**Kick-off: 750 W hot-swap power supply for our rack server**

The server takes two slide-in mains supplies that share its load. Data-centre staff must be able to change one without tools while the other carries on. Plan for 200,000 a year at a factory cost of at most US$50.

**Electrical**
- In: 100–240 V AC through an IEC 60320 C14 inlet. Out: 12 V at 62.5 A, and 12 V standby at 3 A.
- Full load held through a 10 ms mains gap.
- IEC 62368-1; earth path at most 0.1 ohm.
- Air enters from the server at up to 45 °C and leaves at the service end, at most 20 K warmer.
- Healthy or faulty must show from the aisle.

**Bay, already fixed (mm; from the service face, the catch-side wall and the floor)**
- Body 86 wide, 39 high, within 0.5, and 200 long. The roof is 40.4 up; the module must earth to it.
- Card-edge socket for a 1.6 board: underside 5 up, tongue 67 wide, centred 42.5 across, tip 210 deep. 25 places at 2.54: nine 12 V, nine return, seven signal and standby.
- Key at the inner end, under the roof: 8 wide, 4 deep, reaching down to 32, centred 15.5 across.
- Catch window in the side wall: front edge 6.5 deep, 10 to 28 up.

**Handling**
- At most 1.05 kg. Cord apart, nothing more than 50 mm beyond the service face.
- Withstands a 150 N pull, even while still locked in.
- Released by one thumb with at most 20 N.
- Must not come out with the cord plugged in; cord connectors are 16 to 22 mm thick. The cord needs securing against a stray tug.

**Resources**
We have board assembly and test lines. Suppliers within a day's drive do moulding, machining, die casting, pressing, extrusion, plating, coil winding, cable work and die cutting.

# The design

Positions are in mm from the service face, the latch-side wall and the underside.

## What the brief turns into

- **Input current.** 786 W out and roughly 75 W lost (an estimate) make about 8.6 A at 100 V. That is inside the C14's 10 A.
- **Air.** 74 W at a 15 K rise needs 74 / (1.11 × 1005 × 15) = 4.4 l/s of 45 °C air.
- **Hold-up.** 470 µF falling from 400 to 330 V gives ½ × 470 µF × (400² − 330²) = 12 J. At about 830 W that lasts 14 ms.
- **Pull.** 150 N runs from handle to panel to case. If the module is still locked, it goes on through the latch.

## Fitting a 40 mm fan under a 40.4 mm roof

The service end must carry an inlet, a fan, a handle and a release in 86 mm. The main choices are:

| Choice | Option | Result |
|---|---|---|
| Fan | 40 mm fan inside a closed case | 40 + 2 × 0.8 = 41.6 high; hits the roof |
| | Smaller fan inside the case | only 37.4 clear, so less air |
| | **40 mm fan standing in cut-outs in floor and cover** | 40.0 high; clears the roof by 0.4 |
| Inlet | Lying flat | 31.5 + 8 + 40 = 79.5; leaves 6.5 for the thumb tab, its stroke and all gaps |
| | **Upright** | 24 + 8 + 40 = 72; leaves 14 |
| Case sheet | 1.2 throughout | adds about 160 g, making 1.08 kg |
| | **0.8, with only the end panel 1.2** | 0.92 kg |
| Latch | Tongue cut from the case wall | soft steel; would take a set at about 400 MPa |
| | **Separate hardened leaf** | springs back |
| Status light | Metal handle and a separate light pipe | one more moulding to buy and fit |
| | **Clear handle that carries the light** | one piece; serves the cost aim |

The fan stands 1 mm above the cover. Two small lances rise 1 mm just behind it, so the bay's roof rides onto the fan instead of catching its edge. A question to the buyer before release: may the fan and its lances pass the body's 39.5 limit, with 0.4 left under the roof? If not, a fan no higher than 39.5 has to be found and its air tested.

## Air from the card edge to the aisle

The cover's inner end has 68 openings 4.4 mm square, about 1,300 mm². At 4.4 l/s the air passes them at 3.4 m/s. The fan gives 25 CFM, or 11.8 l/s, in free air; its flow through the crowded inside has to be worked out from its pressure curve.

Heat-sink fins run along the stream. The mains switches and boost diode share a 56 mm sink, and the bridge has a 32 mm one. Their packages are insulated, so the sinks need no insulating washers. Output devices under the board pass heat to the floor through 4 mm pads.

## Tall parts in a low case

The board's top is at 6.6 and the film under the cover at 37.8, leaving 31.2. The bulk capacitor lies down, 30 high. The boost choke is 33 across, so it hangs 3.3 into a notch in the board's edge. That leaves 1.5 above it and 2.1 to the film on the floor.

Black polycarbonate film 0.4 thick separates mains parts from the case. A flap of the top film slopes down beneath the cover's windows for the earthing fingers.

## A latch that the cord guards

A stainless leaf is riveted inside the wall, and its two barbs pass out through slots. A pip preloads the leaf against the wall, which leaves the barbs about 3.2 out. Their ramps let the module push in; their square faces hold it.

- **Thumb force.** As a cantilever of 17 mean width, 6 × 200,000 × 0.725 × 3.5 / (44² × (3 × 74 − 44)) = 8.8 N brings the barbs flush. The tab moves about 7.7.
- **Stress.** A notch in the panel ends the travel at about 10.2 N. At the front rivet hole, 10.2 × 77 / 1.98 is about 400 MPa, or 800 if the hole's edge doubles it; hardened 420 yields near 1,300.
- **Pulled while locked.** The load pushes the barbs back towards the rivets, and its offset turns the leaf onto its wall. The latch does not open itself.
- **Cord.** The pressed tab's heel meets a 22 mm plug almost at once. A 16 mm plug lets the heel go 3.8, and the barbs then move up to 0.57 × 3.8 = 2.2. Barbs 2.5 deep would be left only 0.3 out, and a bay that takes bodies up to 86.5 wide can have 0.5 of play. They are therefore 3.5 deep: 1.3 stays out, and 0.8 still holds with the play taken up. A case 0.5 too narrow would leave 0.3, so the buyer has to give the bay's greatest width. A harder push only rocks the tab about its heel, which moves the barbs outwards. To make way for the leaf's swing, the inlet's flange starts 7.5 from the latch side and the panel's notch ends at 6.8. The brief gives neither the catch window's length nor the depth behind it, so before release the buyer has to confirm that it reaches 15 from the service face, with room for 3.5.

## Handle, light and strap

The handle is a polycarbonate U between inlet and fan. Two screws from inside the panel enter its legs. A central 150 N pull bends the 7 × 8 cored bar by 150 × 26 / 4 = 975 N·mm, about 17 MPa. Light enters by two pegs through the panel, and wedges turn it into both legs.

A hook-and-loop strap ties the cord to the bar. Wound up, it is the outermost feature, at 43.6. The opening between the legs is 19 high, which suits one hooked finger, but not the largest.

## Materials and processes

At 200,000 a year, press and mould tools pay for themselves. Pre-galvanised coil saves plating afterwards.

| Pieces | Material | Process and what it asks |
|---|---|---|
| Base, cover | galvanised steel DX51D, 0.8 | progressive die; inside bends 0.8; drawn collars in the cover, since 0.8 is too thin to tap |
| End panel with fan guard | same, 1.2 | progressive die; bend reliefs |
| Latch leaf | stainless 420, 0.8 | progressive die while soft, then hardened, for which a supplier must be found |
| Thumb tab | orange PC-ABS V0 | moulded over the leaf; draft and a keying hole |
| Grounding spring | stainless 301, 0.2 | progressive die in hard strip; wide bends |
| Handle | clear PC | injection moulded; draft, cored bar, slide for the screw holes |
| Insulating wrap, top film | PC V0, 0.4 | steel-rule die, creased warm |
| Labels | PET | steel-rule die |
| Heat sinks | aluminium 6063-T6 | extruded, sawn, drilled |
| Main board, control card, indicator board | FR4 | etched, drilled, routed; parts soldered |

Fan, inlet, semiconductors, wound parts, capacitors, pads, strap and fasteners are bought.

## Order of assembly

1. Screw the power devices to their sinks on compound. Solder these, the control card and the large parts into the main board.
2. Clinch standoffs and earth stud into the base. Lay in wrap, pads and bumpers, then rivet the latch.
3. Fit handle, wired inlet, fan and indicator board to the panel. Lower it into the base, screw it down and bolt on the earth lead.
4. Lower the main board, drive six screws and plug in the leads. Bed the two long leads in silicone.
5. Weld the grounding spring into the cover and stick in the film. Close with six countersunk screws.
6. Test, label and wind on the strap.

The base walls are bent 1° past square, so they press on the cover's lips.

## Check against the brief

| Target | Verdict |
|---|---|
| US$50 | not shown: parts and work have to be costed before release; served by coated coil, the light-guiding handle and standard bought parts |
| 12 V at 62.5 A, standby 3 A | to be tested; 6.9 A for each power place |
| Load sharing, live change | to be tested with two modules in the server |
| C14, 100–240 V | current met on paper, 8.6 A at 100 V; operation to be tested |
| 10 ms gap | not shown: 11.6 ms with the capacitor 20% low, but about 10 from the ripple's trough near 391 V; needs a larger capacitor or a converter that runs below 330 V |
| 45 °C air, 20 K rise | to be tested; 15 K needs 4.4 l/s |
| IEC 62368-1, 0.1 ohm | to be tested |
| Status from the aisle | provided; brightness to be tested |
| Body 86 × 39 × 200 | met by the case, 39.1 with the top label; missed by the fan, which at 40.0 is 0.5 past the height tolerance; open until the buyer answers |
| Roof clearance and earthing | fan at 40.0 clears by 0.4, less its size tolerance, to be asked of its maker; fingers stand 41.4 free and are pressed down 1 |
| Socket | outline met: tongue 67 wide, tip at 210; the 25 contacts aren't in the model yet |
| Key | met: notch 9 wide, 4.5 deep, down to 31 |
| Catch window | front edge met: barb faces at 7, 0.5 behind the edge; the window's length and room for 3.5 behind it to be confirmed by the buyer |
| 1.05 kg | not shown: 0.92 kg as drawn, to which output capacitors and other small board parts have to be added |
| 50 mm overhang | met, 43.6 with the strap wound |
| 150 N, also locked | to be tested on the whole load path; handle about 17 MPa |
| 20 N thumb, no tools | met on paper, about 9 N |
| No removal with cord in | not shown for the widest bay: with a 16 mm plug and 0.5 of play, 0.8 of the barbs still holds; to be tested with soft plugs |
| Cord secured | strap provided; hold to be tested |

The latch relies on room behind the catch window that the buyer has yet to confirm. The one-finger grip also stays open until large hands have tried it; slimmer handle legs would widen it.

design.py (build123d, millimetres) builds the pieces and their assembly, and ends with product, the parts list, where each made piece names the folder of its shop programs. Its other words: bodies: what moves as one, the first standing still; joins: how the copies of a body hold; joints: a tree, each at 0 in the pose drawn; flexible: thin and springy; stops: copies that meet at the end of a range; cables: drawn only; order: each copy with the way it comes from, and how far; show: about six seconds of the product at work; set: formed after fitting; part_of: the larger machine; in_place: wound, tied or threaded where it sits; limbs: a latch, tab or flap that bends as part of its piece; yearly: how many are made in a year; spec: the ratings, loads, sizes and flows of such a product; tools: tool points with their payload. Part 1 of 2:

FILE: design.py
"""750 W hot-swap server power supply. The service end is at x = 0, the latch wall at y = 0."""
import math

from build123d import *


# Case
LENGTH, WIDTH, HEIGHT = 200, 86, 39
T, R = 0.8, 0.8  # sheet and inside bend radius
BEND = T + R
PANEL_T, PANEL_R = 1.2, 1  # thicker, as it carries the handle
LIP = 8.5  # the cover's lips, inside the walls
GUIDE_X = -143  # the far wall has its full height behind this
KEY_Y, KEY_W, KEY_DEPTH = 15.5, 9, 4.5  # notch for the bay's key
TOE_IN = 1  # degrees: the walls spring against the lips, which closes the seams
LIP_SCREW, LIP_EAR = (-25, 0, 31.5), (8, 7)  # ties the latch wall to the cover
VENT, VENT_PITCH, VENT_COUNT, VENT_Z, VENT_EDGE = 4.4, 5.4, (14, 5), 22.5, 8.2
EAR_X, EAR_W, FLANGE = -195.5, 9, 11
SINK_D, CLEAR_D, COLLAR_H = 4.6, 3.4, 1  # countersink, clearance hole and drawn collar for M3
FILM, FILM_X, FILM_TOP, FILM_LOW = 0.4, (-190, -31), 30, 7.5
FLAP_X, FLAP_Y, FLAP_SLOPE = (-66, -20), (8, 38), 8  # the top film's flap, between the cover's windows and the mains parts
LABEL, LABEL_X, LABEL_SIZE = 0.1, -123.5, (133, 74)
WARNING_AT, WARNING_SIDE = (-18, 24), 17

# Fan: 40 mm frame, holes 32 apart
FAN, FAN_DEPTH, FAN_HOLES, FAN_Y, FAN_GAP = 40, 28, 32, 62, 0.5
FAN_BORE, FAN_HUB = 38, 21
RAMP_L, RAMP_W, RAMP_RISE = 4, 3, 15  # lances that lead the bay's roof onto the fan
RAMPS = [(-33.5, FAN_Y + side * (FAN / 2 - 2), HEIGHT) for side in (-1, 1)]
GUARD_AF, GUARD_HUB, SPOKE, BOSS_D, BOSS_H = 37, 24, 1.6, 20, 1.2

# Inlet: IEC 60320 C14, upright
INLET_Y, INLET_Z, INLET_FACE, INLET_BACK = 19.5, 20, 3, -17
INLET_FLANGE, INLET_BODY, RECESS, RECESS_DEPTH = (24, 31.5), (19.8, 27.3), (16.3, 24.25), 17.5
PIN, PIN_PITCH, PIN_LENGTH, EARTH_OFF, EARTH_LEAD, TERMINAL_X = (2, 4), 14, 12, 4, 3, -25
STUD_AT, STUD_SEAT, STUD_LIFT = (-21, 34.5), 9, 0.8  # an emboss hides the stud's head

# Latch
LATCH_Z, LEAF_W, LEAF_R = 19, 12, 1.2
LEAF_END, LEAF_ROOT, ROOT_W = -74, -51, 22
RIVET_X = (-69, -54)
PRELOAD, PIP_D, PIP_AT = 0.3, 3, (-4, T, LATCH_Z)  # a pip bears on the wall and keeps the leaf bent
BARB_X, BARB_H, BARB_TOP = (-15, -7), 3.5, 1.5  # the leaf is drawn free: riveted, the barbs stand out 3.25
STEP_X, STEP_ANGLE, TONGUE_Y, TONGUE_END, LATCH_TRAVEL = 6.7, 70, 4.2, 24, 5.2
TAB_X, TAB_H, TAB_R, TAB_Y = (11, 31.5), 17, 6, 2.4
TAB_HEEL, TAB_TIP = 7.8, 5  # the inner face leads in a plug 22 thick; pressed, its heel meets even a plug 16 thick before the barbs are free
LATCH_ANGLE = math.degrees(math.atan(LATCH_TRAVEL / (-T / 2 - LEAF_ROOT)))

# Grounding spring
FINGER_Y, FINGER_W, WINDOW_X, WINDOW = (18.5, 29), 6, -39, (16.5, 7.2)
SPRING_T, SPRING_R, SPRING_X, FINGER_RISE, FINGER_SLOPE = 0.2, 4, (-59, -51), 3.7, 28  # the fingers stand above the fan, to press on the bay's roof

# Handle and strap
HANDLE_Y, HANDLE_W, HANDLE_H, HANDLE_BAR, HANDLE_REACH, HANDLE_R = 36.5, 8, 33, 7, 37, 11
HANDLE_Z, LEG_Z = HEIGHT / 2, (HANDLE_H - HANDLE_BAR) / 2
PEG_Z, PEG_D, PEG_L, PILOT_D, PILOT_L, GROOVE_X = 7.5, 3, 3.4, 2.5, 10.5, 13
STRAP_W, STRAP_T, STRAP_CORE, STRAP_TURNS = 10, 1.25, 4.8, 4
DRAFT = 1

# Boards
PCB, STANDOFF_H, STANDOFF_D, CLINCH = 1.6, 5, 4.2, 0.1
DECK = STANDOFF_H + PCB
BOARD_X, BOARD_Y, TONGUE_X, TONGUE_SPAN = (-200, -32), (2.5, 83.5), -210, (9, 76)
MOUNTS = [(-37, 8), (-37, 79), (-193, 7), (-193, 79), (-82, 6.5), (-116, 78)]
BARRIER_X = -152.5  # between mains and output
BUMPERS = [(-174, 8), (-150, 64.5), (-93, 22), (-78, 37.5)]  # under the plugs and the heavy parts
LEAD_OUT, LEAD_PLAY = 1.2, 0.3
CARD_X, CARD_Y, CARD_SIZE, CARD_ROW, HEADER_Y, HEADER_PINS = -106.9, 33.8, (54, 26), 3, 39.4, 20
LAMP_SIZE, LAMP_T = (10, 20), 1  # the fan keeps it from turning
TO220, TO220_TAB, GBU = (10.2, 4.7, 15.9), 2.6, (22, 3.5, 18.5)
BULK_D, BULK_L = 30, 40
CHOKE_AT, CHOKE_D, CHOKE_W, CHOKE_DROP, NOTCH_W = (-95, 72.2), 33, 19, 3.3, 21  # the boost choke as wound; it hangs into a notch of the board
GAP_PAD, GAP_PADS = (8, 40, 4), [(-169.5, 61.5), (-190.5, 53)]  # under the rectifier and the ORing switch
STANDBY_PAD, STANDBY_PAD_AT = (32, 8, 4), (-181.5, 24.5)  # under the standby rectifier and its ORing diode

# Heat sinks. The switches' fins lie in the lane that runs past the transformer, the bridge's in front of the fan
SINK_LIFT, SPINE, FIN, FIN_R, FIN_PITCH, COMPOUND = 1.5, 4.5, 1.2, 0.5, 4.4, 0.1
SINK_PIN_D, SINK_PIN_DEPTH, SINK_PIN_IN, KNURL = 2, 6, 6, 2.1
DEVICE_Z = SINK_LIFT + FIN / 2 + 3.5 * FIN_PITCH  # screws, midway between two fins
SWITCH_SINK, BRIDGE_SINK = (-107, 53.5, 56), (-52, 73, 32)  # middle of the devices' face, and length
SWITCH_FINS, BRIDGE_FINS = [9] + [14] * 6, [21] * 7  # each fin's reach from that face; the lowest clears the card's header
SWITCH_SCREWS = [13 * k for k in (-1.5, -0.5, 0.5, 1.5)]

# Leads of the large parts (x, y, diameter), and where these stand on the main board
PITCH = 2.54
MOSFET_LEADS = [(-PITCH, -2.6, 0.9), (0, -6.4, 0.9), (PITCH, -2.6, 0.9)]
DIODE_LEADS = [MOSFET_LEADS[0], MOSFET_LEADS[2]]
BRIDGE_LEADS = [(PITCH * k, -2.85, 1.2) for k in (-3, -1, 1, 3)]
FILTER_LEADS = [(5, 6.5, 1.1), (-5, 6.5, 1.1), (-5, -6.5, 1.1), (5, -6.5, 1.1)]
BOOST_LEADS = [(13, y, 1.1) for y in (6, -6)]
BULK_LEADS = [(-BULK_L / 2 - 3.5, y, 1.2) for y in (5, -5)]
MAIN_LEADS = [(12, y, 1.4) for y in (-5.5, 5.5)] + [(-8, y + k, 2) for y in (-12, 12, 0) for k in (-3.5, 0, 3.5)]
STANDBY_LEADS = [(4 * PITCH, PITCH * k, 0.7) for k in (-3, -2, 1, 3)] + [(-4 * PITCH, PITCH * k, 0.7) for k in (-1.5, 1.5)]
FUSE_LEADS = [(0, 0, 1), (-7, 0, 1)]
HEADER_LEADS = [(PITCH * (k - (HEADER_PINS - 1) / 2), 0, 0.7) for k in range(HEADER_PINS) if k not in (4, 5, 8)]
SINK_PINS = [(x + side * (length / 2 - SINK_PIN_IN), y - SPINE / 2) for x, y, length in (SWITCH_SINK, BRIDGE_SINK) for side in (-1, 1)]
PARTS = {
    "L1": (-66, 23.5, 0, FILTER_LEADS), "L2": (-54, 44, -90, FILTER_LEADS), "L3": (*CHOKE_AT, 0, BOOST_LEADS),
    "BR1": (BRIDGE_SINK[0], BRIDGE_SINK[1] + COMPOUND, 180, BRIDGE_LEADS),
    **{ref: (SWITCH_SINK[0] + x, SWITCH_SINK[1] + COMPOUND, 180, DIODE_LEADS if ref == "D1" else MOSFET_LEADS) for ref, x in zip(("Q3", "Q2", "D1", "Q1"), SWITCH_SCREWS)},
    "C1": (-108, 18, 0, BULK_LEADS), "T1": (BARRIER_X, 64.5, 0, MAIN_LEADS), "T2": (BARRIER_X, 28, 0, STANDBY_LEADS),
    "J3": (CARD_X, HEADER_Y, 0, HEADER_LEADS), "F1": (-37, 34, 0, FUSE_LEADS),
}
MAINS_PLUG_AT, FAN_PLUG_AT, LAMP_PLUG_AT = (-38, 23), (-178.5, 35.5), (-166.5, 10)
LAMP_WIRES = [(x, 7.5) for x in (-3, 0, 3)]
LOOMS, LOOM_Z, DAB_X = [(31.5, 2.5), (28.5, 2)], 34.2, (-95, -121)  # y and diameter of the fan's and the indicator's lead, on the bulk capacitor

LOW, HIGH = (Align.CENTER, Align.CENTER, Align.MIN), (Align.CENTER, Align.CENTER, Align.MAX)
UP, DOWN, NEAR, FAR, FRONT, BACK = (0, 0, 1), (0, 0, -1), (0, -1, 0), (0, 1, 0), (1, 0, 0), (-1, 0, 0)


def facing(point, way):
    return Location(Plane(point, z_dir=way))


def on_board(ref):
    x, y, angle, _ = PARTS[ref]
    return Location((x, y, DECK), (0, 0, angle))


def on_sink(place):
    return Location((*place[:2], DECK + SINK_LIFT), (0, 0, 180))


# Fasteners, each on the face that its head bears on
TOP_SCREW = facing((-6, 31, HEIGHT), UP)
COVER_SCREWS = [facing((EAR_X, 0, LATCH_Z), NEAR), facing(LIP_SCREW, NEAR), facing((EAR_X, WIDTH, LATCH_Z), FAR),
                *[facing((x, WIDTH, HEIGHT - 5), FAR) for x in (-125, -55)]]  # those in the far wall
PANEL_SCREWS = [*[facing((-7, y, 0), DOWN) for y in (10, 34)], facing((-7, WIDTH, LATCH_Z), FAR)]
RIVETS = [facing((x, 0, LATCH_Z), NEAR) for x in RIVET_X]
FAN_AXIS = Plane((0, FAN_Y, FAN / 2), x_dir=FAR, z_dir=FRONT)
FAN_SCREWS = [FAN_AXIS.location * place for place in GridLocations(FAN_HOLES, FAN_HOLES, 2, 2)]
HANDLE_SCREWS = [facing((-PANEL_T, HANDLE_Y, HANDLE_Z + z), BACK) for z in (-LEG_Z, LEG_Z)]
LAMP_POST = facing((0, HANDLE_Y, HANDLE_Z), BACK)
INLET_AXIS = Plane((0, INLET_Y, INLET_Z), x_dir=FAR, z_dir=FRONT)


def folded(plane, points, t=T, r=R):
    """The section of a bent sheet, from the corners of its middle line."""
    points = [Vector(p) for p in points]
    normals = [Vector(UP).cross(b - a).normalized() for a, b in zip(points, points[1:])]
    corners = list(zip(points, normals[:1] + normals, normals + normals[-1:]))
    left, right = ([p + (a + b) * side * t / 2 / (1 + a.dot(b)) for p, a, b in corners] for side in (1, -1))
    with BuildSketch(plane) as section:
        Polygon(*left, *right[::-1], align=None)
        for (_, a, b), *pair in list(zip(corners, left, right))[1:-1]:
            for point, radius in zip(pair, (r, r + t) if a.cross(b).Z > 0 else (r + t, r)):
                fillet(section.vertices().sort_by_distance(point)[0], radius)
    return section.sketch


def collar(place, t=T):
    """The drawn collar, tapped M3, in the second sheet under a countersunk screw."""
    with BuildPart(mode=Mode.PRIVATE) as ring:
        Cylinder((3 + t) / 2, COLLAR_H, align=HIGH)
    return place * Pos(0, 0, -T - t) * ring.part


def make_base():
    with BuildPart() as base:
        extrude(folded(Plane.YZ, [(T / 2, HEIGHT), (T / 2, T / 2), (WIDTH - T / 2, T / 2), (WIDTH - T / 2, HEIGHT)]), LENGTH, BACK)
        with BuildSketch(Plane.XY):  # the fan stands in the floor
            with Locations((0, FAN_Y)):
                RectangleRounded(2 * (PANEL_T + FAN_DEPTH + FAN_GAP), FAN + 2 * FAN_GAP, 0.5)
        extrude(amount=T, mode=Mode.SUBTRACT)
        with Locations((0, WIDTH, HEIGHT)):
            Box(-2 * GUIDE_X, 2 * T, 2 * BEND, mode=Mode.SUBTRACT)
        with BuildSketch(Plane.XZ):  # slots for the barbs
            with Locations([(sum(BARB_X) / 2, LATCH_Z + side * (LEAF_W + LEAF_R + T) / 2) for side in (-1, 1)]):
                RectangleRounded(BARB_X[1] - BARB_X[0] + 1.4, LEAF_R + T + 0.8, 0.5)
        extrude(amount=-T, mode=Mode.SUBTRACT)
        with Locations(COVER_SCREWS + PANEL_SCREWS + RIVETS):
            CounterSinkHole(CLEAR_D / 2, SINK_D / 2, T, 90)
        with Locations(MOUNTS):
            Hole(STANDOFF_D / 2, T)
        for z, mode in ((T, Mode.ADD), (0, Mode.SUBTRACT)):
            with Locations((*STUD_AT, z)):
                Cone(STUD_SEAT / 2 + STUD_LIFT, STUD_SEAT / 2, STUD_LIFT, align=LOW, mode=mode)
        with Locations(STUD_AT):
            Hole(2, T + STUD_LIFT)
    return base.part


def make_cover():
    top, rear, inset = HEIGHT - T / 2, T / 2 - LENGTH, 1.5 * T
    with BuildPart() as cover:
        extrude(folded(Plane.YZ.offset(-T), [(inset, HEIGHT - LIP), (inset, top), (WIDTH - inset, top), (WIDTH - inset, HEIGHT - LIP)]), LENGTH - T - BEND - 1, BACK)
        extrude(folded(Plane.XZ.offset(-T - BEND), [(rear + 5, top), (rear, top), (rear, VENT_EDGE)]), WIDTH - 2 * (T + BEND), FAR)
        extrude(folded(Plane.XY.offset(LATCH_Z), [(EAR_X + 4, inset), (rear, inset), (rear, WIDTH - inset), (EAR_X + 4, WIDTH - inset)]), EAR_W / 2, both=True)
        with BuildSketch(Plane.XZ.offset(-T)), Locations((LIP_SCREW[0], LIP_SCREW[2])):
            RectangleRounded(*LIP_EAR, 2)
        extrude(amount=T, dir=FAR)
        for ramp in RAMPS:
            with Locations(ramp):
                Box(RAMP_L, RAMP_W, T, align=HIGH, mode=Mode.SUBTRACT)
            with BuildSketch(Plane.XZ.offset(-ramp[1])), Locations((ramp[0] - RAMP_L / 2, HEIGHT)):
                run, rise, _ = Vector(RAMP_L, 0).rotate(Axis.Z, RAMP_RISE)
                Polygon((0, 0), (0, -T), (run, rise - T), (run, rise), align=None)
            extrude(amount=RAMP_W / 2, both=True)
        with BuildSketch(Plane.XY.offset(HEIGHT)):
            with Locations((0, FAN_Y)):
                RectangleRounded(2 * (PANEL_T + FAN_DEPTH + FAN_GAP), FAN + 2 * FAN_GAP, 0.5)
            with Locations([(WINDOW_X, y) for y in FINGER_Y]):
                RectangleRounded(*WINDOW, 0.5)
            with Locations((-LENGTH, KEY_Y)):
                RectangleRounded(2 * KEY_DEPTH, KEY_W, 0.8)
        extrude(amount=-8, mode=Mode.SUBTRACT)
        with BuildSketch(Plane.YZ.offset(-LENGTH)):  # air inlet
            columns, rows = ([middle + VENT_PITCH * (k - (n - 1) / 2) for k in range(n)] for middle, n in zip((WIDTH / 2, VENT_Z), VENT_COUNT))
            with Locations([(y, z) for y in columns for z in rows if z < rows[-1] or abs(y - KEY_Y) > (KEY_W + VENT) / 2]):
                RectangleRounded(VENT, VENT, 0.5)
        extrude(amount=T, mode=Mode.SUBTRACT)
        add([collar(place) for place in COVER_SCREWS])
        with Locations(COVER_SCREWS):
            Hole(1.5, 2 * T + COLLAR_H)
        with Locations(TOP_SCREW):
            CounterSinkHole(CLEAR_D / 2, SINK_D / 2, T, 90)
    return cover.part


def make_panel():
    t, flat = PANEL_T, T + PANEL_T + PANEL_R
    near, inner, fan_edge, far = 2 * T + 2 * PRELOAD, T + t / 2, FAN_Y - FAN / 2, WIDTH - flat
    with BuildPart() as panel:
        with BuildSketch(Plane.YZ):
            with Locations((near, flat)):
                Rectangle(far - near, HEIGHT - 2 * flat, align=Align.MIN)
            with Locations((FAN_Y, FAN / 2)):
                RectangleRounded(FAN, FAN, 1)
            with Locations((fan_edge - 0.75, HANDLE_Z)), GridLocations(1, HEIGHT - 2 * flat, 1, 2):  # bend reliefs
                SlotOverall(2, 1.5, rotation=90, mode=Mode.SUBTRACT)
        extrude(amount=-t)
        extrude(folded(Plane.XZ.offset(-T - BEND), [(-FLANGE, inner), (-t / 2, inner), (-t / 2, HEIGHT - inner), (-FLANGE, HEIGHT - inner)], t, PANEL_R), fan_edge - 1.5 - T - BEND, FAR)
        extrude(folded(Plane.XY.offset(LATCH_Z), [(-t / 2, far - 1), (-t / 2, WIDTH - inner), (-FLANGE, WIDTH - inner)], t, PANEL_R), FLANGE, both=True)
        with BuildSketch(FAN_AXIS) as guard:
            RegularPolygon(GUARD_AF / 2, 8, major_radius=False, rotation=22.5)
            Circle(GUARD_HUB / 2, mode=Mode.SUBTRACT)
            for angle in (-45, 45):
                Rectangle(2 * FAN, SPOKE, rotation=angle, mode=Mode.SUBTRACT)
            fillet(guard.vertices(), 1)
        with BuildSketch(INLET_AXIS):
            RectangleRounded(INLET_BODY[0] + 0.2, INLET_BODY[1] + 0.2, 1)
        with BuildSketch(Plane.YZ):  # the end of this notch stops the latch
            with Locations((0, LATCH_Z)):
                RectangleRounded(2 * (2 * T + LATCH_TRAVEL), LEAF_W + 1.4, 0.6)
            with Locations((HANDLE_Y, HANDLE_Z - PEG_Z), (HANDLE_Y, HANDLE_Z + PEG_Z)):
                Circle(CLEAR_D / 2)
        extrude(amount=-t, mode=Mode.SUBTRACT)
        for z, mode in ((0, Mode.ADD), (-t, Mode.SUBTRACT)):  # the guard's raised middle
            with Locations(FAN_AXIS.offset(z)):
                Cone(BOSS_D / 2 + BOSS_H, BOSS_D / 2, BOSS_H, align=LOW, mode=mode)
        with Locations(FAN_SCREWS + HANDLE_SCREWS):
            Hole(CLEAR_D / 2, t)
        with Locations(LAMP_POST):
            Hole(STANDOFF_D / 2, t)
        add([collar(place, t) for place in PANEL_SCREWS + [TOP_SCREW]])
        with Locations(PANEL_SCREWS + [TOP_SCREW]):
            Hole(1.5, T + t + COLLAR_H)
    return panel.part


def make_latch():
    leaf, edge = 1.5 * T, (LEAF_W + T) / 2 + LEAF_R
    step = STEP_X + (TONGUE_Y - leaf) / math.tan(math.radians(STEP_ANGLE))
    with BuildPart() as latch:
        extrude(folded(Plane.XY.offset(LATCH_Z), [(LEAF_END, leaf), (STEP_X, leaf), (step, TONGUE_Y), (TONGUE_END, TONGUE_Y)], r=LEAF_R), LEAF_W / 2, both=True)
        extrude(folded(Plane.YZ.offset(BARB_X[0]), [(-BARB_H, LATCH_Z - edge), (leaf, LATCH_Z - edge), (leaf, LATCH_Z + edge), (-BARB_H, LATCH_Z + edge)], r=LEAF_R), BARB_X[1] - BARB_X[0], FRONT)
        with BuildSketch(Plane.XZ.offset(-T)):  # tapered for even stress
            half = [(LEAF_END, ROOT_W / 2), (LEAF_ROOT + 6, ROOT_W / 2), (BARB_X[0] - 3, LEAF_W / 2)]
            Polygon(*[(x, LATCH_Z - z) for x, z in half], *[(x, LATCH_Z + z) for x, z in half[::-1]], align=None)
        extrude(amount=T, dir=FAR)
        fillet(latch.edges().filter_by(Axis.Y).group_by(Axis.X)[0], 2)
        with BuildSketch(Plane.XY):  # lead-in ramps
            Polygon((BARB_X[0], 0), (BARB_X[0], -BARB_H), (BARB_X[1] - BARB_TOP, -BARB_H), align=None)
        extrude(amount=HEIGHT, mode=Mode.SUBTRACT)
        with Locations(RIVETS):
            Hole(CLEAR_D / 2, 2 * T)
        with Locations(facing(PIP_AT, NEAR)):
            Cylinder(PIP_D / 2, PRELOAD, align=LOW)
            with Locations((0, 0, -T)):
                Cylinder(PIP_D / 2 - 0.05, PRELOAD, align=LOW, mode=Mode.SUBTRACT)
        with Locations(facing((TAB_X[0] + 4.5, TONGUE_Y, LATCH_Z), NEAR)):  # keys the thumb tab
            Hole(2, T)
    return latch.part


def make_thumb_tab():
    length = TAB_X[1] - TAB_X[0]
    with BuildPart() as tab:
        with BuildSketch(Plane.XZ.offset(-TONGUE_Y)) as outline:
            with Locations((sum(TAB_X) / 2, LATCH_Z)):
                Rectangle(length, TAB_H)
            fillet(outline.vertices().group_by(Axis.X)[-1], TAB_R)
            fillet(outline.vertices().group_by(Axis.X)[0], 1.5)
        extrude(amount=TAB_HEEL - TAB_Y, both=True, taper=2 * DRAFT)
        with BuildSketch(Plane.XY):
            Polygon((TAB_X[0], TAB_Y), (TAB_X[1], TAB_Y), (TAB_X[1], TAB_TIP), (TAB_X[0], TAB_HEEL), align=None)
        extrude(amount=HEIGHT, mode=Mode.INTERSECT)
        fillet([edge for face in tab.faces().sort_by(SortBy.AREA)[-2:] for edge in face.edges()], 0.6)
        with Locations((TAB_X[1] - TAB_H / 2, TAB_Y - 39.6, LATCH_Z)):  # thumb hollow, 0.4 deep
            Sphere(40, mode=Mode.SUBTRACT)
        add(make_latch(), mode=Mode.SUBTRACT)
    return tab.part

def make_ground_spring():
    z, run = HEIGHT - T - SPRING_T / 2, FINGER_RISE / math.tan(math.radians(FINGER_SLOPE))
    bow = [(SPRING_X[0], z), (WINDOW_X - run, z), (WINDOW_X, z + FINGER_RISE), (WINDOW_X + run, z)]
    with BuildPart() as spring:
        for y in FINGER_Y:
            extrude(folded(Plane.XZ.offset(-y), bow, SPRING_T, SPRING_R), FINGER_W / 2, both=True)
        with BuildSketch(Plane.XY.offset(z)):  # spot-welded under the cover
            with Locations((sum(SPRING_X) / 2, sum(FINGER_Y) / 2)):
                RectangleRounded(SPRING_X[1] - SPRING_X[0], FINGER_Y[1] - FINGER_Y[0] + FINGER_W + 4, 1)
        extrude(amount=SPRING_T / 2, both=True)
    return spring.part

def make_handle():
    """Its own z is across the handle, its origin between the feet."""
    def hoop(inset):
        with BuildSketch(mode=Mode.PRIVATE) as shape:
            RectangleRounded(2 * (HANDLE_REACH - inset), HANDLE_H - 2 * inset, HANDLE_R - inset)
        return shape.sketch

    with BuildPart() as handle:
        with BuildSketch():
            add(hoop(0))
            add(hoop(HANDLE_BAR), mode=Mode.SUBTRACT)
        extrude(amount=HANDLE_W / 2, both=True, taper=DRAFT)
        fillet([edge for side in (0, -1) for edge in handle.edges().group_by(Axis.Z)[side]], 1.2)
        split(bisect_by=Plane.YZ)
        with BuildSketch():  # wedges that turn the light into the legs
            Polygon((0, PEG_Z - 2), (GROOVE_X - 2, LEG_Z - HANDLE_BAR / 2 + 0.5), (0, LEG_Z - HANDLE_BAR / 2 + 0.5), align=None)
            mirror(about=Plane.XZ)
        extrude(amount=2, both=True)
        with Locations([facing((0, y, 0), BACK) for y in (-PEG_Z, PEG_Z)]):
            Cylinder(PEG_D / 2, PEG_L, align=LOW)
        with BuildSketch(Plane.XY.offset(-HANDLE_W / 2)) as groove:  # cored from the fan's side
            add(hoop(2.2))
            add(hoop(HANDLE_BAR - 2.2), mode=Mode.SUBTRACT)
            split(bisect_by=Plane.YZ.offset(GROOVE_X))
        extrude(amount=HANDLE_W - 3, dir=UP, taper=DRAFT, mode=Mode.SUBTRACT)
        with Locations([facing((0, y, 0), FRONT) for y in (-LEG_Z, LEG_Z)]):
            Cone(PILOT_D / 2 + 0.05, PILOT_D / 2 - 0.05, PILOT_L, align=LOW, mode=Mode.SUBTRACT)
    return handle.part


def make_strap():
    """Hook-and-loop tape, coiled in half turns."""
    with BuildPart() as strap:
        with BuildSketch():
            for k in range(2 * STRAP_TURNS):
                radius, centre = STRAP_CORE + k * (STRAP_T + 0.1) / 2, -(k % 2) * (STRAP_T + 0.1) / 2
                with BuildLine():
                    CenterArc((centre, 0), radius, 180 * k + 180, 180)
                    offset(amount=STRAP_T, side=Side.RIGHT)
                make_face()
        extrude(amount=STRAP_W / 2, both=True)
    return strap.part


def make_wrap():
    middle = T + FILM / 2
    with BuildPart() as wrap:
        extrude(folded(Plane.YZ.offset(FILM_X[0]), [(middle, FILM_TOP), (middle, middle), (WIDTH - middle, middle), (WIDTH - middle, FILM_TOP)], FILM, FILM), FILM_X[1] - FILM_X[0], FRONT)
        with Locations((-LENGTH, WIDTH / 2, T)):
            Box(FILM_X[0] + LENGTH, WIDTH - 2 * BEND, FILM, align=(Align.MIN, Align.CENTER, Align.MIN))
        with Locations((0, 0, FILM_LOW)):  # room for the latch
            Box(2 * (2 - LEAF_END), 4 * T, HEIGHT, align=LOW, mode=Mode.SUBTRACT)
        with Locations(MOUNTS):
            Hole(STANDOFF_D / 2 + 0.2, 2 * T)
        with BuildSketch():
            for size, places in ((GAP_PAD, GAP_PADS), (STANDBY_PAD, [STANDBY_PAD_AT])):
                with Locations(places):
                    RectangleRounded(size[0] + 0.6, size[1] + 0.6, 0.5)
        extrude(amount=2 * T, mode=Mode.SUBTRACT)
    return wrap.part


def make_top_film():
    middle, drop = -FILM / 2, (FLAP_X[1] - FLAP_X[0]) * math.tan(math.radians(FLAP_SLOPE))
    with BuildPart() as film:
        with BuildSketch() as outline:
            with Locations((sum(FILM_X) / 2, WIDTH / 2)):
                Rectangle(FILM_X[1] - FILM_X[0], WIDTH - 7)
            with Locations((0, 0)):
                Rectangle(2 * (3 - FLAP_X[0]), 2 * (FLAP_Y[1] + 2), mode=Mode.SUBTRACT)
            fillet(outline.vertices(), 1)
        extrude(amount=-FILM)
        flap = [(FLAP_X[0] - 5, middle), (FLAP_X[0], middle), (FLAP_X[1], middle - drop)]
        extrude(folded(Plane.XZ.offset(-FLAP_Y[0]), flap, FILM, 4), FLAP_Y[1] - FLAP_Y[0], FAR)
    return film.part


def make_rating_label():
    with BuildPart() as label:
        with BuildSketch():
            RectangleRounded(*LABEL_SIZE, 1)
        extrude(amount=LABEL)
    return label.part


def make_warning_label():
    with BuildPart() as label:
        with BuildSketch() as outline:
            RegularPolygon(WARNING_SIDE / math.sqrt(3), 3, rotation=180)
            fillet(outline.vertices(), 0.8)
        extrude(amount=LABEL)
    return label.part


def make_hub_label():
    with BuildPart() as label:
        Cylinder(BOSS_D / 2 - 0.25, LABEL, align=LOW)
    return label.part


def sink_corners(fins):
    """The extrusion's section: a spine, on which the devices bear, and fins along the air stream."""
    comb = [(y, k * FIN_PITCH + z) for k, reach in enumerate(fins) for y, z in ((SPINE, 0), (reach, 0), (reach, FIN), (SPINE, FIN))]
    return [(0, 0), *comb[1:-1], (0, comb[-1][1])]


def sink(length, fins, screws):
    with BuildPart() as bar:
        with BuildSketch(Plane.YZ) as section:
            Polygon(*sink_corners(fins), align=None)
            fillet(section.vertices(), FIN_R)
        extrude(amount=length / 2, both=True)
        with Locations([facing((x, 0, DEVICE_Z - SINK_LIFT), NEAR) for x in screws]):
            Hole(1.5, SPINE + FIN_R)
        with Locations([facing((side * (length / 2 - SINK_PIN_IN), SPINE / 2, 0), DOWN) for side in (-1, 1)]):
            Hole(SINK_PIN_D / 2, SINK_PIN_DEPTH)
    return bar.part


def make_switch_sink():
    return sink(SWITCH_SINK[2], SWITCH_FINS, SWITCH_SCREWS)


def make_bridge_sink():
    return sink(BRIDGE_SINK[2], BRIDGE_FINS, [0])


def board_outline():
    with BuildSketch(mode=Mode.PRIVATE) as outline:
        with Locations((sum(BOARD_X) / 2, sum(BOARD_Y) / 2)):
            Rectangle(BOARD_X[1] - BOARD_X[0], BOARD_Y[1] - BOARD_Y[0])
        with Locations((BOARD_X[0], sum(TONGUE_SPAN) / 2)):
            Rectangle(2 * (BOARD_X[0] - TONGUE_X), TONGUE_SPAN[1] - TONGUE_SPAN[0])
        with Locations((CHOKE_AT[0], CHOKE_AT[1] - (CHOKE_W + 1) / 2)):
            Rectangle(NOTCH_W, WIDTH, align=(Align.CENTER, Align.MIN), mode=Mode.SUBTRACT)
        fillet(outline.vertices(), 1)
    return outline.sketch


def make_main_board():
    with BuildPart() as board:
        with BuildSketch():
            add(board_outline())
            with Locations(MOUNTS):
                Circle(1.6, mode=Mode.SUBTRACT)
            with Locations(SINK_PINS):
                Circle((SINK_PIN_D + LEAD_PLAY) / 2, mode=Mode.SUBTRACT)
            for x, y, angle, leads in PARTS.values():
                for u, v, d in leads:
                    with Locations(Location((x, y), angle) * Pos(u, v)):
                        Circle((d + LEAD_PLAY) / 2, mode=Mode.SUBTRACT)
        extrude(amount=PCB)
    return board.part


def make_control_card():
    with BuildPart() as card:
        with BuildSketch():
            RectangleRounded(*CARD_SIZE, 1, align=(Align.CENTER, Align.MIN))
            with Locations([(-x, CARD_ROW) for x, _, _ in HEADER_LEADS]):
                Circle((HEADER_LEADS[0][2] + LEAD_PLAY) / 2, mode=Mode.SUBTRACT)
        extrude(amount=PCB)
    return card.part


def make_indicator_board():
    with BuildPart() as board:
        with BuildSketch():
            RectangleRounded(*LAMP_SIZE, 1)
            Circle(1.6, mode=Mode.SUBTRACT)
        extrude(amount=LAMP_T)
    return board.part



def wires(leads, top):
    """Round leads, from under the main board up to a height above it."""
    with BuildPart(mode=Mode.PRIVATE) as pins:
        for x, y, d in leads:
            with Locations((x, y, -PCB - LEAD_OUT)):
                Cylinder(d / 2, top + PCB + LEAD_OUT, align=LOW)
    return pins.part


def make_mosfet(leads=MOSFET_LEADS):
    """TO-220 full pack, its back on y = 0."""
    foot = DEVICE_Z + 3.3 - TO220[2]
    with BuildPart() as device:
        with Locations((0, 0, foot)):
            Box(TO220[0], TO220_TAB, TO220[2], align=(Align.CENTER, Align.MAX, Align.MIN))
            Box(TO220[0], TO220[1], 9.2, align=(Align.CENTER, Align.MAX, Align.MIN))
        add(wires(leads, foot + 0.5))
        for x, y, d in leads:
            if y < -TO220[1]:  # the drain is cranked forward for creepage
                with Locations((x, y - d / 2, foot)):
                    Box(d, 3, 0.6, align=(Align.CENTER, Align.MIN, Align.MIN))
        with Locations(facing((0, 0, DEVICE_Z), NEAR)):
            Hole(1.6, TO220[1])
    return device.part


def make_boost_diode():
    return make_mosfet(DIODE_LEADS)


def make_bridge():
    """GBU, its back on y = 0."""
    with BuildPart() as bridge:
        with Locations((0, 0, DEVICE_Z + 4)):
            Box(*GBU, align=(Align.CENTER, Align.MAX, Align.MAX))
        add(wires(BRIDGE_LEADS, DEVICE_Z / 2))
        with Locations(facing((0, 0, DEVICE_Z), NEAR)):
            Hole(1.7, GBU[1])
    return bridge.part


def make_compound(width, screws):
    """The layer between a heat sink and its devices."""
    with BuildPart() as layer:
        with BuildSketch(Plane.XZ), Locations((0, DEVICE_Z - SINK_LIFT)):
            with Locations((0, -4.5)):
                Rectangle(width, 16)
            with Locations([(x, 0) for x in screws]):
                Circle(CLEAR_D / 2, mode=Mode.SUBTRACT)
        extrude(amount=COMPOUND)
    return layer.part


def toroid(outer, bore, width, way, base, leads, lift=0.6):
    """A wound ring that stands in a base plate."""
    with BuildPart() as choke:
        with Locations(facing((0, 0, outer / 2 + lift), way)):
            Cylinder(outer / 2, width)
            Hole(bore / 2)
        fillet(choke.edges().filter_by(GeomType.CIRCLE), (outer - bore) / 5)
        Box(*base, 1.2, align=LOW)
        add(wires(leads, 1))
    return choke.part


def make_filter_choke():
    return toroid(22, 8, 13, FRONT, (13, 17), FILTER_LEADS)


def make_boost_choke():
    return toroid(CHOKE_D, 5, CHOKE_W, FAR, (NOTCH_W + 10, CHOKE_W), BOOST_LEADS, -CHOKE_DROP)


def make_bulk_capacitor():
    with BuildPart() as can:
        with Locations(facing((0, 0, BULK_D / 2), FRONT)):
            Cylinder(BULK_D / 2, BULK_L)
        fillet(can.edges().filter_by(GeomType.CIRCLE), 1.5)
        add(wires(BULK_LEADS, BULK_D / 2))
        for x, y, d in BULK_LEADS:
            with Locations((x - d / 2, y, BULK_D / 2)):
                Box(5, d + 0.4, 0.8, align=(Align.MIN, Align.CENTER, Align.CENTER))
    return can.part


def make_fuse():
    """5 x 20 cartridge, upright, its top lead bent down; one sleeve is shrunk over both."""
    with BuildPart() as fuse:
        with BuildSketch(Plane.XY.offset(0.5)):
            for (x, y, _), radius in zip(FUSE_LEADS, (3.1, 1)):
                with Locations((x, y)):
                    Circle(radius)
            make_hull()
        extrude(amount=24)
        add(wires(FUSE_LEADS, 1))
    return fuse.part


def make_gap_pad(size=GAP_PAD):
    with BuildPart() as pad:
        Box(*size, align=LOW)
    return pad.part


def make_bumper():
    with BuildPart() as bumper:
        Cone(3.35, 4, 4, align=HIGH)
    return bumper.part


def make_bead():
    """Silicone in the wedge between the bulk capacitor and the board."""
    with BuildPart() as bead:
        with Locations((0, BULK_D / 5, 0)):
            Box(BULK_L - 10, 4, 4, align=(Align.CENTER, Align.MIN, Align.MIN))
        with Locations(facing((0, 0, BULK_D / 2), FRONT)):
            Cylinder(BULK_D / 2, BULK_L, mode=Mode.SUBTRACT)
    return bead.part


def make_dab():
    """Silicone between the bulk capacitor and the control card, in which two leads are bedded."""
    with BuildPart() as dab:
        with BuildSketch(Plane.YZ):
            with Locations((CARD_Y, LOOM_Z + 2)):
                Rectangle(7.5, 8, align=Align.MAX)
            with Locations((PARTS["C1"][1], DECK + BULK_D / 2)):
                Circle(BULK_D / 2, mode=Mode.SUBTRACT)
            for y, d in LOOMS:
                with Locations((y, LOOM_Z)):
                    Circle(d / 2, mode=Mode.SUBTRACT)
        extrude(amount=4, both=True)
    return dab.part


def transformer(core, winding, base, leads):
    """A pair of ferrite cores round an upright winding, on the bobbin's foot."""
    with BuildPart() as body:
        with Locations((0, 0, 1.5 + core[2] / 2)):
            Box(*core)
            Box(core[0], winding + 1, core[2] * 0.7, mode=Mode.SUBTRACT)
            Cylinder(winding / 2, core[2] * 0.7)
        Box(*base, 1.5, align=LOW)
        add(wires(leads, 1))
    return body.part


def make_main_transformer():
    return transformer((24, 35, 27), 29, (30, 35), MAIN_LEADS)


def make_standby_transformer():
    return transformer((14, 20.5, 20.2), 17, (23, 23), STANDBY_LEADS)


def make_card_header():
    """Right-angle pin header, pitch 2.54, with three pins left out for creepage."""
    face = CARD_Y + PCB - HEADER_Y
    with BuildPart() as header:
        with Locations((0, face + PITCH / 2, CARD_ROW)):
            Box(HEADER_PINS * PITCH, PITCH, PITCH)
        add(wires(HEADER_LEADS, CARD_ROW))
        with Locations([facing((x, 0.5, CARD_ROW), NEAR) for x, _, _ in HEADER_LEADS]):
            Cylinder(0.4, HEADER_Y - CARD_Y + 1.3, align=LOW)
    return header.part


def make_sink_pin():
    with BuildPart() as pin:
        Cylinder(KNURL / 2, SINK_LIFT + SINK_PIN_DEPTH - 1, align=LOW)
        Cylinder(1.75, SINK_LIFT, align=LOW)
        add(wires([(0, 0, SINK_PIN_D)], 0))
    return pin.part


def make_fan_frame():
    """The outlet face is on z = 0."""
    with BuildPart() as frame:
        with BuildSketch():
            RectangleRounded(FAN, FAN, 2)
            Circle(FAN_BORE / 2, mode=Mode.SUBTRACT)
            with GridLocations(FAN_HOLES, FAN_HOLES, 2, 2):
                Circle(1.5, mode=Mode.SUBTRACT)
        extrude(amount=-FAN_DEPTH)
        with Locations((0, 0, -FAN_DEPTH / 2)), PolarLocations(FAN / 2, 4):  # shallow pockets in the sides
            Box(1.2, 28, 19, mode=Mode.SUBTRACT)
        with Locations((0, 0, -1)):  # motor and struts
            Cylinder(FAN_HUB / 2, 7, align=HIGH)
            for angle in (-45, 45):
                Box(FAN_BORE + 1, 1.2, 5, rotation=(0, 0, angle), align=HIGH)
        with Locations((0, 0, -8)):
            Cylinder(4, 14, align=HIGH)
    return frame.part


def make_fan_rotor():
    with BuildPart() as rotor:
        with BuildSketch(Plane.XY.offset(-25)) as blade:
            with Locations((FAN_HUB / 2 - 1, 0)):
                Rectangle((FAN_BORE - FAN_HUB) / 2 + 0.4, 1.4, align=(Align.MIN, Align.CENTER))
        vane = Solid.extrude_linear_with_rotation(blade.sketch.face(), (0, 0, 0), (0, 0, 14), -55)
        rotor.pending_faces.clear()
        with Locations((0, 0, -8.5)):
            Cylinder(FAN_HUB / 2, 18, align=HIGH)
            Cylinder(4.05, 13.5, align=HIGH, mode=Mode.SUBTRACT)
        with PolarLocations(0, 5):
            add(vane)
    return rotor.part


INLET_PINS = [(-EARTH_OFF / 2, PIN_PITCH / 2), (-EARTH_OFF / 2, -PIN_PITCH / 2), (EARTH_OFF / 2, 0)]  # live, neutral, earth


def make_inlet():
    """IEC 60320 C14, snap-in. The panel's face is z = 0."""
    with BuildPart() as inlet:
        with BuildSketch():
            RectangleRounded(*INLET_FLANGE, 2)
        extrude(amount=INLET_FACE)
        chamfer(inlet.edges().group_by(Axis.Z)[-1], 0.5)
        with BuildSketch():
            RectangleRounded(*INLET_BODY, 1)
        extrude(amount=INLET_BACK)
        with BuildSketch(Plane.YZ):  # snap barbs
            edge = INLET_BODY[1] / 2
            Polygon((edge, -PANEL_T), (edge, -6), (edge + 0.6, -PANEL_T), align=None)
            mirror(about=Plane.YZ)
        extrude(amount=4, both=True)
        with BuildSketch(Plane.XY.offset(INLET_FACE)) as mouth:
            Rectangle(*RECESS)
            chamfer(mouth.vertices().group_by(Axis.X)[-1], 4.5)
            fillet(mouth.vertices(), 1.5)
        extrude(amount=-RECESS_DEPTH, mode=Mode.SUBTRACT)
        with Locations(INLET_PINS):
            Box(PIN[1], PIN[0], -2 * INLET_BACK, mode=Mode.SUBTRACT)
    return inlet.part


def make_inlet_pin(length=PIN_LENGTH):
    floor = INLET_FACE - RECESS_DEPTH
    with BuildPart() as pin:
        with Locations((0, 0, TERMINAL_X)):
            Box(PIN[1], PIN[0], floor + length - TERMINAL_X, align=LOW)
        chamfer(pin.edges().group_by(Axis.Z)[-1], 0.6)
    return pin.part


def make_earth_pin():
    return make_inlet_pin(PIN_LENGTH + EARTH_LEAD)


def screw(profile, drive):
    """A turned profile (radius, z), with a cross recess in its top."""
    top = max(z for _, z in profile)
    with BuildPart() as body:
        with BuildSketch(Plane.XZ):
            Polygon((0, top), *profile, (0, profile[-1][1]), align=None)
        revolve()
        for plane in (Plane.XZ, Plane.YZ):
            with BuildSketch(plane):
                Polygon((-drive / 2, top), (-0.4, top - 1.5), (0.4, top - 1.5), (drive / 2, top), align=None)
            extrude(amount=0.3, both=True, mode=Mode.SUBTRACT)
    return body.part


def make_case_screw():
    return screw([(SINK_D / 2, 0), (1.5, -T), (1.5, -3)], 2.8)


def make_pan_screw(length, d=3, head=5.6):
    return screw([(1.6, 2.4), (2.4, 1.85), (head / 2, 1), (head / 2, 0), (d / 2, 0), (d / 2, -length)], 3)


def make_rivet():
    with BuildPart() as rivet:
        with BuildSketch(Plane.XZ):
            Polygon((1.3, 0), (SINK_D / 2, 0), (CLEAR_D / 2, -0.6), (CLEAR_D / 2, -2 * T), (2.5, -2 * T), (2.5, -2 * T - 0.5), (1.3, -2 * T - 0.5), align=None)
        revolve()
    return rivet.part


def ring(outer, bore, height):
    with BuildPart() as body:
        Cylinder(outer / 2, height, align=LOW)
        Hole(bore / 2)
    return body.part


def make_standoff():
    with BuildPart() as standoff:
        Cylinder(STANDOFF_D / 2, STANDOFF_H, align=LOW)
        Cylinder((STANDOFF_D + CLINCH) / 2, PANEL_T, align=LOW)
        Hole(1.5)
    return standoff.part


def make_stud():
    with BuildPart() as stud:
        Cylinder(2, 8, align=LOW)
        Cylinder((4 + CLINCH) / 2, T, align=LOW)
        Cylinder(3.4, 0.6, align=HIGH)
    return stud.part


def make_nut():
    with BuildPart() as nut:
        with BuildSketch():
            RegularPolygon(3.5, 6, major_radius=False)
            Circle(2, mode=Mode.SUBTRACT)
        extrude(amount=3.2)
    return nut.part


def make_earth_lug():
    with BuildPart() as lug:
        Cylinder(4, 0.8, align=LOW)
        with Locations((0, -4.5, 0)):
            Box(3.6, 5, 0.8, align=LOW)
        with Locations(facing((0, -6, 1.7), NEAR)):
            Cylinder(1.7, 5, align=LOW)
        Hole(2.15)
    return lug.part


if __name__ == "__main__":
    case_screw, short_screw, long_screw, standoff = make_case_screw(), make_pan_screw(5), make_pan_screw(8), make_standoff()
    mosfet, filter_choke, inlet_pin, sink_pin, rivet, washer = make_mosfet(), make_filter_choke(), make_inlet_pin(), make_sink_pin(), make_rivet(), ring(7, 3.2, 0.5)
    handle_screw, toothed_washer, gap_pad, bumper, bead = make_pan_screw(9.5, 2.9, 5.5), ring(8, 4.3, 0.5), make_gap_pad(), make_bumper(), make_bead()
    dab = make_dab()
    assembly = Compound(children=[
        Location() * make_base(),  # Base-1
        Location() * make_cover(),  # Cover-1
        Location() * make_panel(),  # Panel-1
        Location() * make_latch(),  # Latch leaf-1
        Location() * make_thumb_tab(),  # Thumb tab-1
        *[place * rivet for place in RIVETS],  # Rivet
        Location() * make_ground_spring(),  # Grounding spring-1
        Location((0, HANDLE_Y, HANDLE_Z), (90, 0, 0)) * make_handle(),  # Handle-1
        *[place * handle_screw for place in HANDLE_SCREWS],  # Handle screw
        Location((HANDLE_REACH - HANDLE_BAR / 2, HANDLE_Y, HANDLE_Z - 0.5)) * make_strap(),  # Cord strap-1
        FAN_AXIS.offset(-PANEL_T).location * make_fan_frame(),  # Fan frame-1
        FAN_AXIS.offset(-PANEL_T).location * make_fan_rotor(),  # Fan rotor-1
        *[place * washer for place in FAN_SCREWS],  # Fan washer
        *[place * Pos(0, 0, 0.5) * long_screw for place in FAN_SCREWS],  # Fan screw
        INLET_AXIS.location * make_inlet(),  # Inlet-1

        *[INLET_AXIS.location * Pos(place) * inlet_pin for place in INLET_PINS[:2]],  # Inlet pin
        INLET_AXIS.location * Pos(INLET_PINS[2]) * make_earth_pin(),  # Earth pin-1
        Location((*STUD_AT, STUD_LIFT)) * make_stud(),  # Earth stud-1
        *[Location((*STUD_AT, STUD_LIFT + T + z)) * toothed_washer for z in (0, 1.3)],  # Toothed washer
        Location((*STUD_AT, STUD_LIFT + T + 0.5)) * make_earth_lug(),  # Earth lug-1
        Location((*STUD_AT, STUD_LIFT + T + 1.8)) * make_nut(),  # Earth nut-1
        *[place * standoff for place in [*map(Location, MOUNTS), LAMP_POST]],  # Standoff

        *[place * case_screw for place in [*PANEL_SCREWS, *COVER_SCREWS, TOP_SCREW]],  # Case screw
        Location() * make_wrap(),  # Insulating wrap-1
        *[Location((x, y, T)) * gap_pad for x, y in GAP_PADS],  # Thermal pad
        Location((*STANDBY_PAD_AT, T)) * make_gap_pad(STANDBY_PAD),  # Standby pad-1
        *[facing((x, y, T + FILM), DOWN) * bumper for x, y in BUMPERS],  # Bumper
        Location((0, 0, HEIGHT - T)) * make_top_film(),  # Top film-1
        Location((0, 0, STANDOFF_H)) * make_main_board(),  # Main board-1
        Plane((CARD_X, CARD_Y, DECK), x_dir=BACK, z_dir=FAR).location * make_control_card(),  # Control card-1
        Plane((-STANDOFF_H - LAMP_T, HANDLE_Y, HANDLE_Z), x_dir=FAR, z_dir=FRONT).location * make_indicator_board(),  # Indicator board-1
        *[place * short_screw for place in [*[Pos(x, y, DECK) for x, y in MOUNTS], LAMP_POST * Pos(0, 0, STANDOFF_H + LAMP_T)]],  # Board screw
        on_board("J3") * make_card_header(),  # Card header-1
        on_sink(SWITCH_SINK) * make_switch_sink(),  # Switch heat sink-1
        on_sink(BRIDGE_SINK) * make_bridge_sink(),  # Bridge heat sink-1
        on_sink(SWITCH_SINK) * make_compound(2 * SWITCH_SCREWS[-1] + TO220[0], SWITCH_SCREWS),  # Switch compound-1
        on_sink(BRIDGE_SINK) * make_compound(GBU[0], [0]),  # Bridge compound-1
        *[Location((x, y, DECK)) * sink_pin for x, y in SINK_PINS],  # Solder pin
        on_board("Q1") * make_mosfet(),  # Boost switch-1
        *[on_board(ref) * mosfet for ref in ("Q2", "Q3")],  # Mosfet
        on_board("D1") * make_boost_diode(),  # Boost diode-1
        on_board("BR1") * make_bridge(),  # Bridge rectifier-1
        *[on_board(ref) * facing((0, -GBU[1] if ref == "BR1" else -TO220_TAB, DEVICE_Z), NEAR) * long_screw for ref in ("Q3", "Q2", "D1", "Q1", "BR1")],  # Device screw
        *[on_board(ref) * filter_choke for ref in ("L1", "L2")],  # Filter choke
        on_board("F1") * make_fuse(),  # Fuse-1
        on_board("L3") * make_boost_choke(),  # Boost choke-1
        on_board("C1") * make_bulk_capacitor(),  # Bulk capacitor-1
        *[on_board("C1") * Rot(0, 0, angle) * bead for angle in (0, 180)],  # Silicone bead
        *[Location((x, 0, 0)) * dab for x in DAB_X],  # Silicone dab
        on_board("T1") * make_main_transformer(),  # Main transformer-1
        on_board("T2") * make_standby_transformer(),  # Standby transformer-1
        Location((LABEL_X, WIDTH / 2, HEIGHT)) * make_rating_label(),  # Rating label-1
        Location((*WARNING_AT, HEIGHT)) * make_warning_label(),  # Warning label-1
        FAN_AXIS.offset(BOSS_H).location * make_hub_label(),  # Hub label-1
    ])


def copies(name, *numbers):
    return [f"{name}-{k}" for k in numbers]


def lead(d, colour, *points):
    """A cable through points, each with the way that it runs there."""
    return {"d": d, "finish": f"{colour} plastic", "through": [["case", list(at), list(way)] for at, way in points]}


def loom(k, plug, *start):
    """A low-voltage lead from the service end, through the silicone dabs, to its plug."""
    y, d = LOOMS[k]
    return lead(d, "black", *[(at, BACK) for at in [*start, (DAB_X[0] + 6, y, LOOM_Z), (DAB_X[1] - 12, y, LOOM_Z)]], ((*plug, DECK + 6), DOWN))


def terminal(k):
    return TERMINAL_X, INLET_Y + INLET_PINS[k][0], INLET_Z + INLET_PINS[k][1]


def mains_pin(side):
    return MAINS_PLUG_AT[0], MAINS_PLUG_AT[1] + 4 * side, DECK + 16


def thread(d, pitch, start, end, male=True, at=(0, 0)):
    return {"male": male, "d": d, "pitch": pitch, "from": [*at, start], "to": [*at, end]}


SCREW = {"material": "cold-heading steel C10C", "finish": "zinc steel"}
STEEL = {"material": "galvanised steel DX51D", "finish": "zinc steel"}
FAN_UNIT = {"bought": "fan 40 x 28 12 V 10 W 25 CFM 550 Pa, PWM and tacho, M3 inserts", "material": "PBT-GF30 V0", "finish": "black plastic"}
INLET_UNIT = "IEC 60320 C14 inlet 250 V 10 A, snap-in for a 1.2 panel"
COMPOUND_UNIT = {"bought": "thermal compound 3 W/mK, stencilled 0.1 thick", "material": "silicone", "finish": "white rubber"}
ADHESIVE = {"bought": "neutral-cure silicone adhesive V0", "material": "silicone", "finish": "white rubber"}
SWITCHES = ["Boost switch-1", *copies("Mosfet", 1, 2), "Boost diode-1"]
SOLDERED = ["Card header-1", "Fuse-1", *copies("Filter choke", 1, 2), "Boost choke-1", "Bulk capacitor-1", "Main transformer-1", "Standby transformer-1"]

product = {
    "name": "750 W hot-swap server power supply",
    "yearly": 200000,
    "part_of": "rack server",
    "pieces": {
        "Base": {"folder": "base", **STEEL},
        "Cover": {"folder": "cover", **STEEL, "finish": "#70757c steel"},
        "Panel": {"folder": "panel", **STEEL},
        "Latch leaf": {"folder": "latch_leaf", "material": "stainless steel 420", "finish": "stainless steel", "flexible": True},
        "Thumb tab": {"folder": "thumb_tab", "material": "PC-ABS V0", "finish": "#f4581c plastic"},
        "Grounding spring": {"folder": "grounding_spring", "material": "stainless spring steel 301", "finish": "stainless steel", "flexible": True},  # drawn free: the bay's roof presses it down 1
        "Handle": {"folder": "handle", "material": "PC", "finish": "clear"},
        "Insulating wrap": {"folder": "insulating_wrap", "material": "PC V0", "finish": "black plastic"},
        "Top film": {"folder": "top_film", "material": "PC V0", "finish": "black plastic"},
        "Rating label": {"folder": "rating_label", "material": "PET", "finish": "white plastic"},
        "Warning label": {"folder": "warning_label", "material": "PET", "finish": "#f0c020 plastic"},
        "Hub label": {"folder": "hub_label", "material": "PET", "finish": "#34343e plastic"},
        "Switch heat sink": {"folder": "switch_sink", "material": "aluminium 6063-T6", "finish": "aluminium"},
        "Bridge heat sink": {"folder": "bridge_sink", "material": "aluminium 6063-T6", "finish": "aluminium"},
        "Main board": {"folder": "main_board", "material": "FR4", "finish": "green plastic"},
        "Control card": {"folder": "control_card", "material": "FR4", "finish": "green plastic"},
        "Indicator board": {"folder": "indicator_board", "material": "FR4", "finish": "green plastic"},
        "Fan frame": {**FAN_UNIT, "grams": 36, "threads": [thread(3, 0.5, 0, -8, False, (x, y)) for x in (-FAN_HOLES / 2, FAN_HOLES / 2) for y in (-FAN_HOLES / 2, FAN_HOLES / 2)]},
        "Fan rotor": {**FAN_UNIT, "grams": 16},
        "Inlet": {"bought": INLET_UNIT, "material": "PA6 V0", "finish": "black plastic", "grams": 6},
        "Inlet pin": {"bought": INLET_UNIT, "material": "brass C260", "finish": "nickel", "grams": 1},
        "Earth pin": {"bought": INLET_UNIT, "material": "brass C260", "finish": "nickel", "grams": 1},
        "Cord strap": {"bought": "hook-and-loop cable strap 10 x 200", "material": "fabric", "finish": "black fabric", "grams": 2},
        "Card header": {"bought": "right-angle pin header 1 x 20, pitch 2.54", "material": "brass C260", "finish": "black plastic", "grams": 2},
        # Watts at full load on 100 V mains
        "Boost switch": {"bought": "MOSFET 600 V 60 milliohm TO-220FP, 8 W", "finish": "black plastic", "grams": 2},
        "Mosfet": {"bought": "MOSFET 600 V 99 milliohm TO-220FP, 4 W", "finish": "black plastic", "grams": 2},
        "Boost diode": {"bought": "SiC diode 650 V 8 A TO-220FP, 3 W", "finish": "black plastic", "grams": 2},
        "Bridge rectifier": {"bought": "bridge rectifier GBU 600 V 25 A, low forward drop, 13 W", "finish": "black plastic", "grams": 4},
        "Fuse": {"bought": "ceramic fuse T12.5 A H 250 V, 5 x 20 with leads, in a heat-shrink sleeve", "finish": "black plastic", "grams": 1},
        "Thermal pad": {"bought": "thermal gap pad 3 W/mK, 40 x 8 x 4", "material": "silicone", "finish": "#9aa4b0 rubber"},
        "Standby pad": {"bought": "thermal gap pad 3 W/mK, 32 x 8 x 4", "material": "silicone", "finish": "#9aa4b0 rubber"},
        "Switch compound": COMPOUND_UNIT,
        "Bridge compound": COMPOUND_UNIT,
        "Bumper": {"bought": "FOOT 8x4"},
        "Silicone bead": ADHESIVE,
        "Silicone dab": ADHESIVE,
        "Filter choke": {"bought": "common-mode choke 2 x 5 mH 10 A", "material": "copper", "finish": "copper", "grams": 22},
        "Boost choke": {"bought": "PFC choke 617 uH 10 A, 27 mm powder toroid, taped, 33 x 19 as wound", "material": "copper", "finish": "copper", "grams": 78},
        "Bulk capacitor": {"bought": "electrolytic capacitor 470 uF 450 V 105 C, 30 x 40", "finish": "#3a2a22 plastic", "grams": 42},
        "Main transformer": {"bought": "LLC transformer PQ35 16:1:1, 169 uH, leakage 9 uH, taped", "finish": "#3c3c40 plastic", "grams": 125},
        "Standby transformer": {"bought": "flyback transformer PQ20/20, 450 uH, 132 kHz, 12 V 4 A, bias winding 15 V", "finish": "#d8b830 plastic", "grams": 24},
        "Solder pin": {"bought": "knurled solder pin 2 x 9, tinned", "material": "brass C260", "finish": "tin"},
        "Earth lug": {"bought": "crimp ring terminal M4, 1.5 mm2", "material": "copper", "finish": "tin"},
        "Toothed washer": {"bought": "toothed lock washer DIN 6797 A4.3", "material": "spring steel", "finish": "zinc steel"},
        "Rivet": {"bought": "countersunk tubular rivet 3.2 x 4", "material": "stainless steel 304", "finish": "blackened steel", "set": True},  # drawn as set, filling its hole
        "Case screw": {"bought": "undercut flat-head screw M3x3, head 4.6 x 0.8, cross recess, thread lock", **SCREW, "threads": [thread(3, 0.5, -T, -3)]},
        "Earth stud": {"bought": "thin-sheet clinch stud M4x8, for sheet from 0.5", **SCREW, "threads": [thread(4, 0.7, 2, 8)]},
        "Earth nut": {"bought": "ISO4032 M4"},
        "Standoff": {"bought": "thin-sheet clinch standoff M3x5, for sheet from 0.63", **SCREW, "threads": [thread(3, 0.5, STANDOFF_H, 0, male=False)]},
        "Board screw": {"bought": "pan-head screw M3x5 (ISO 7045), thread lock", **SCREW, "threads": [thread(3, 0.5, 0, -5)]},
        "Device screw": {"bought": "pan-head screw M3x8 (ISO 7045), thread lock", **SCREW, "threads": [thread(3, 0.5, 0, -8)]},
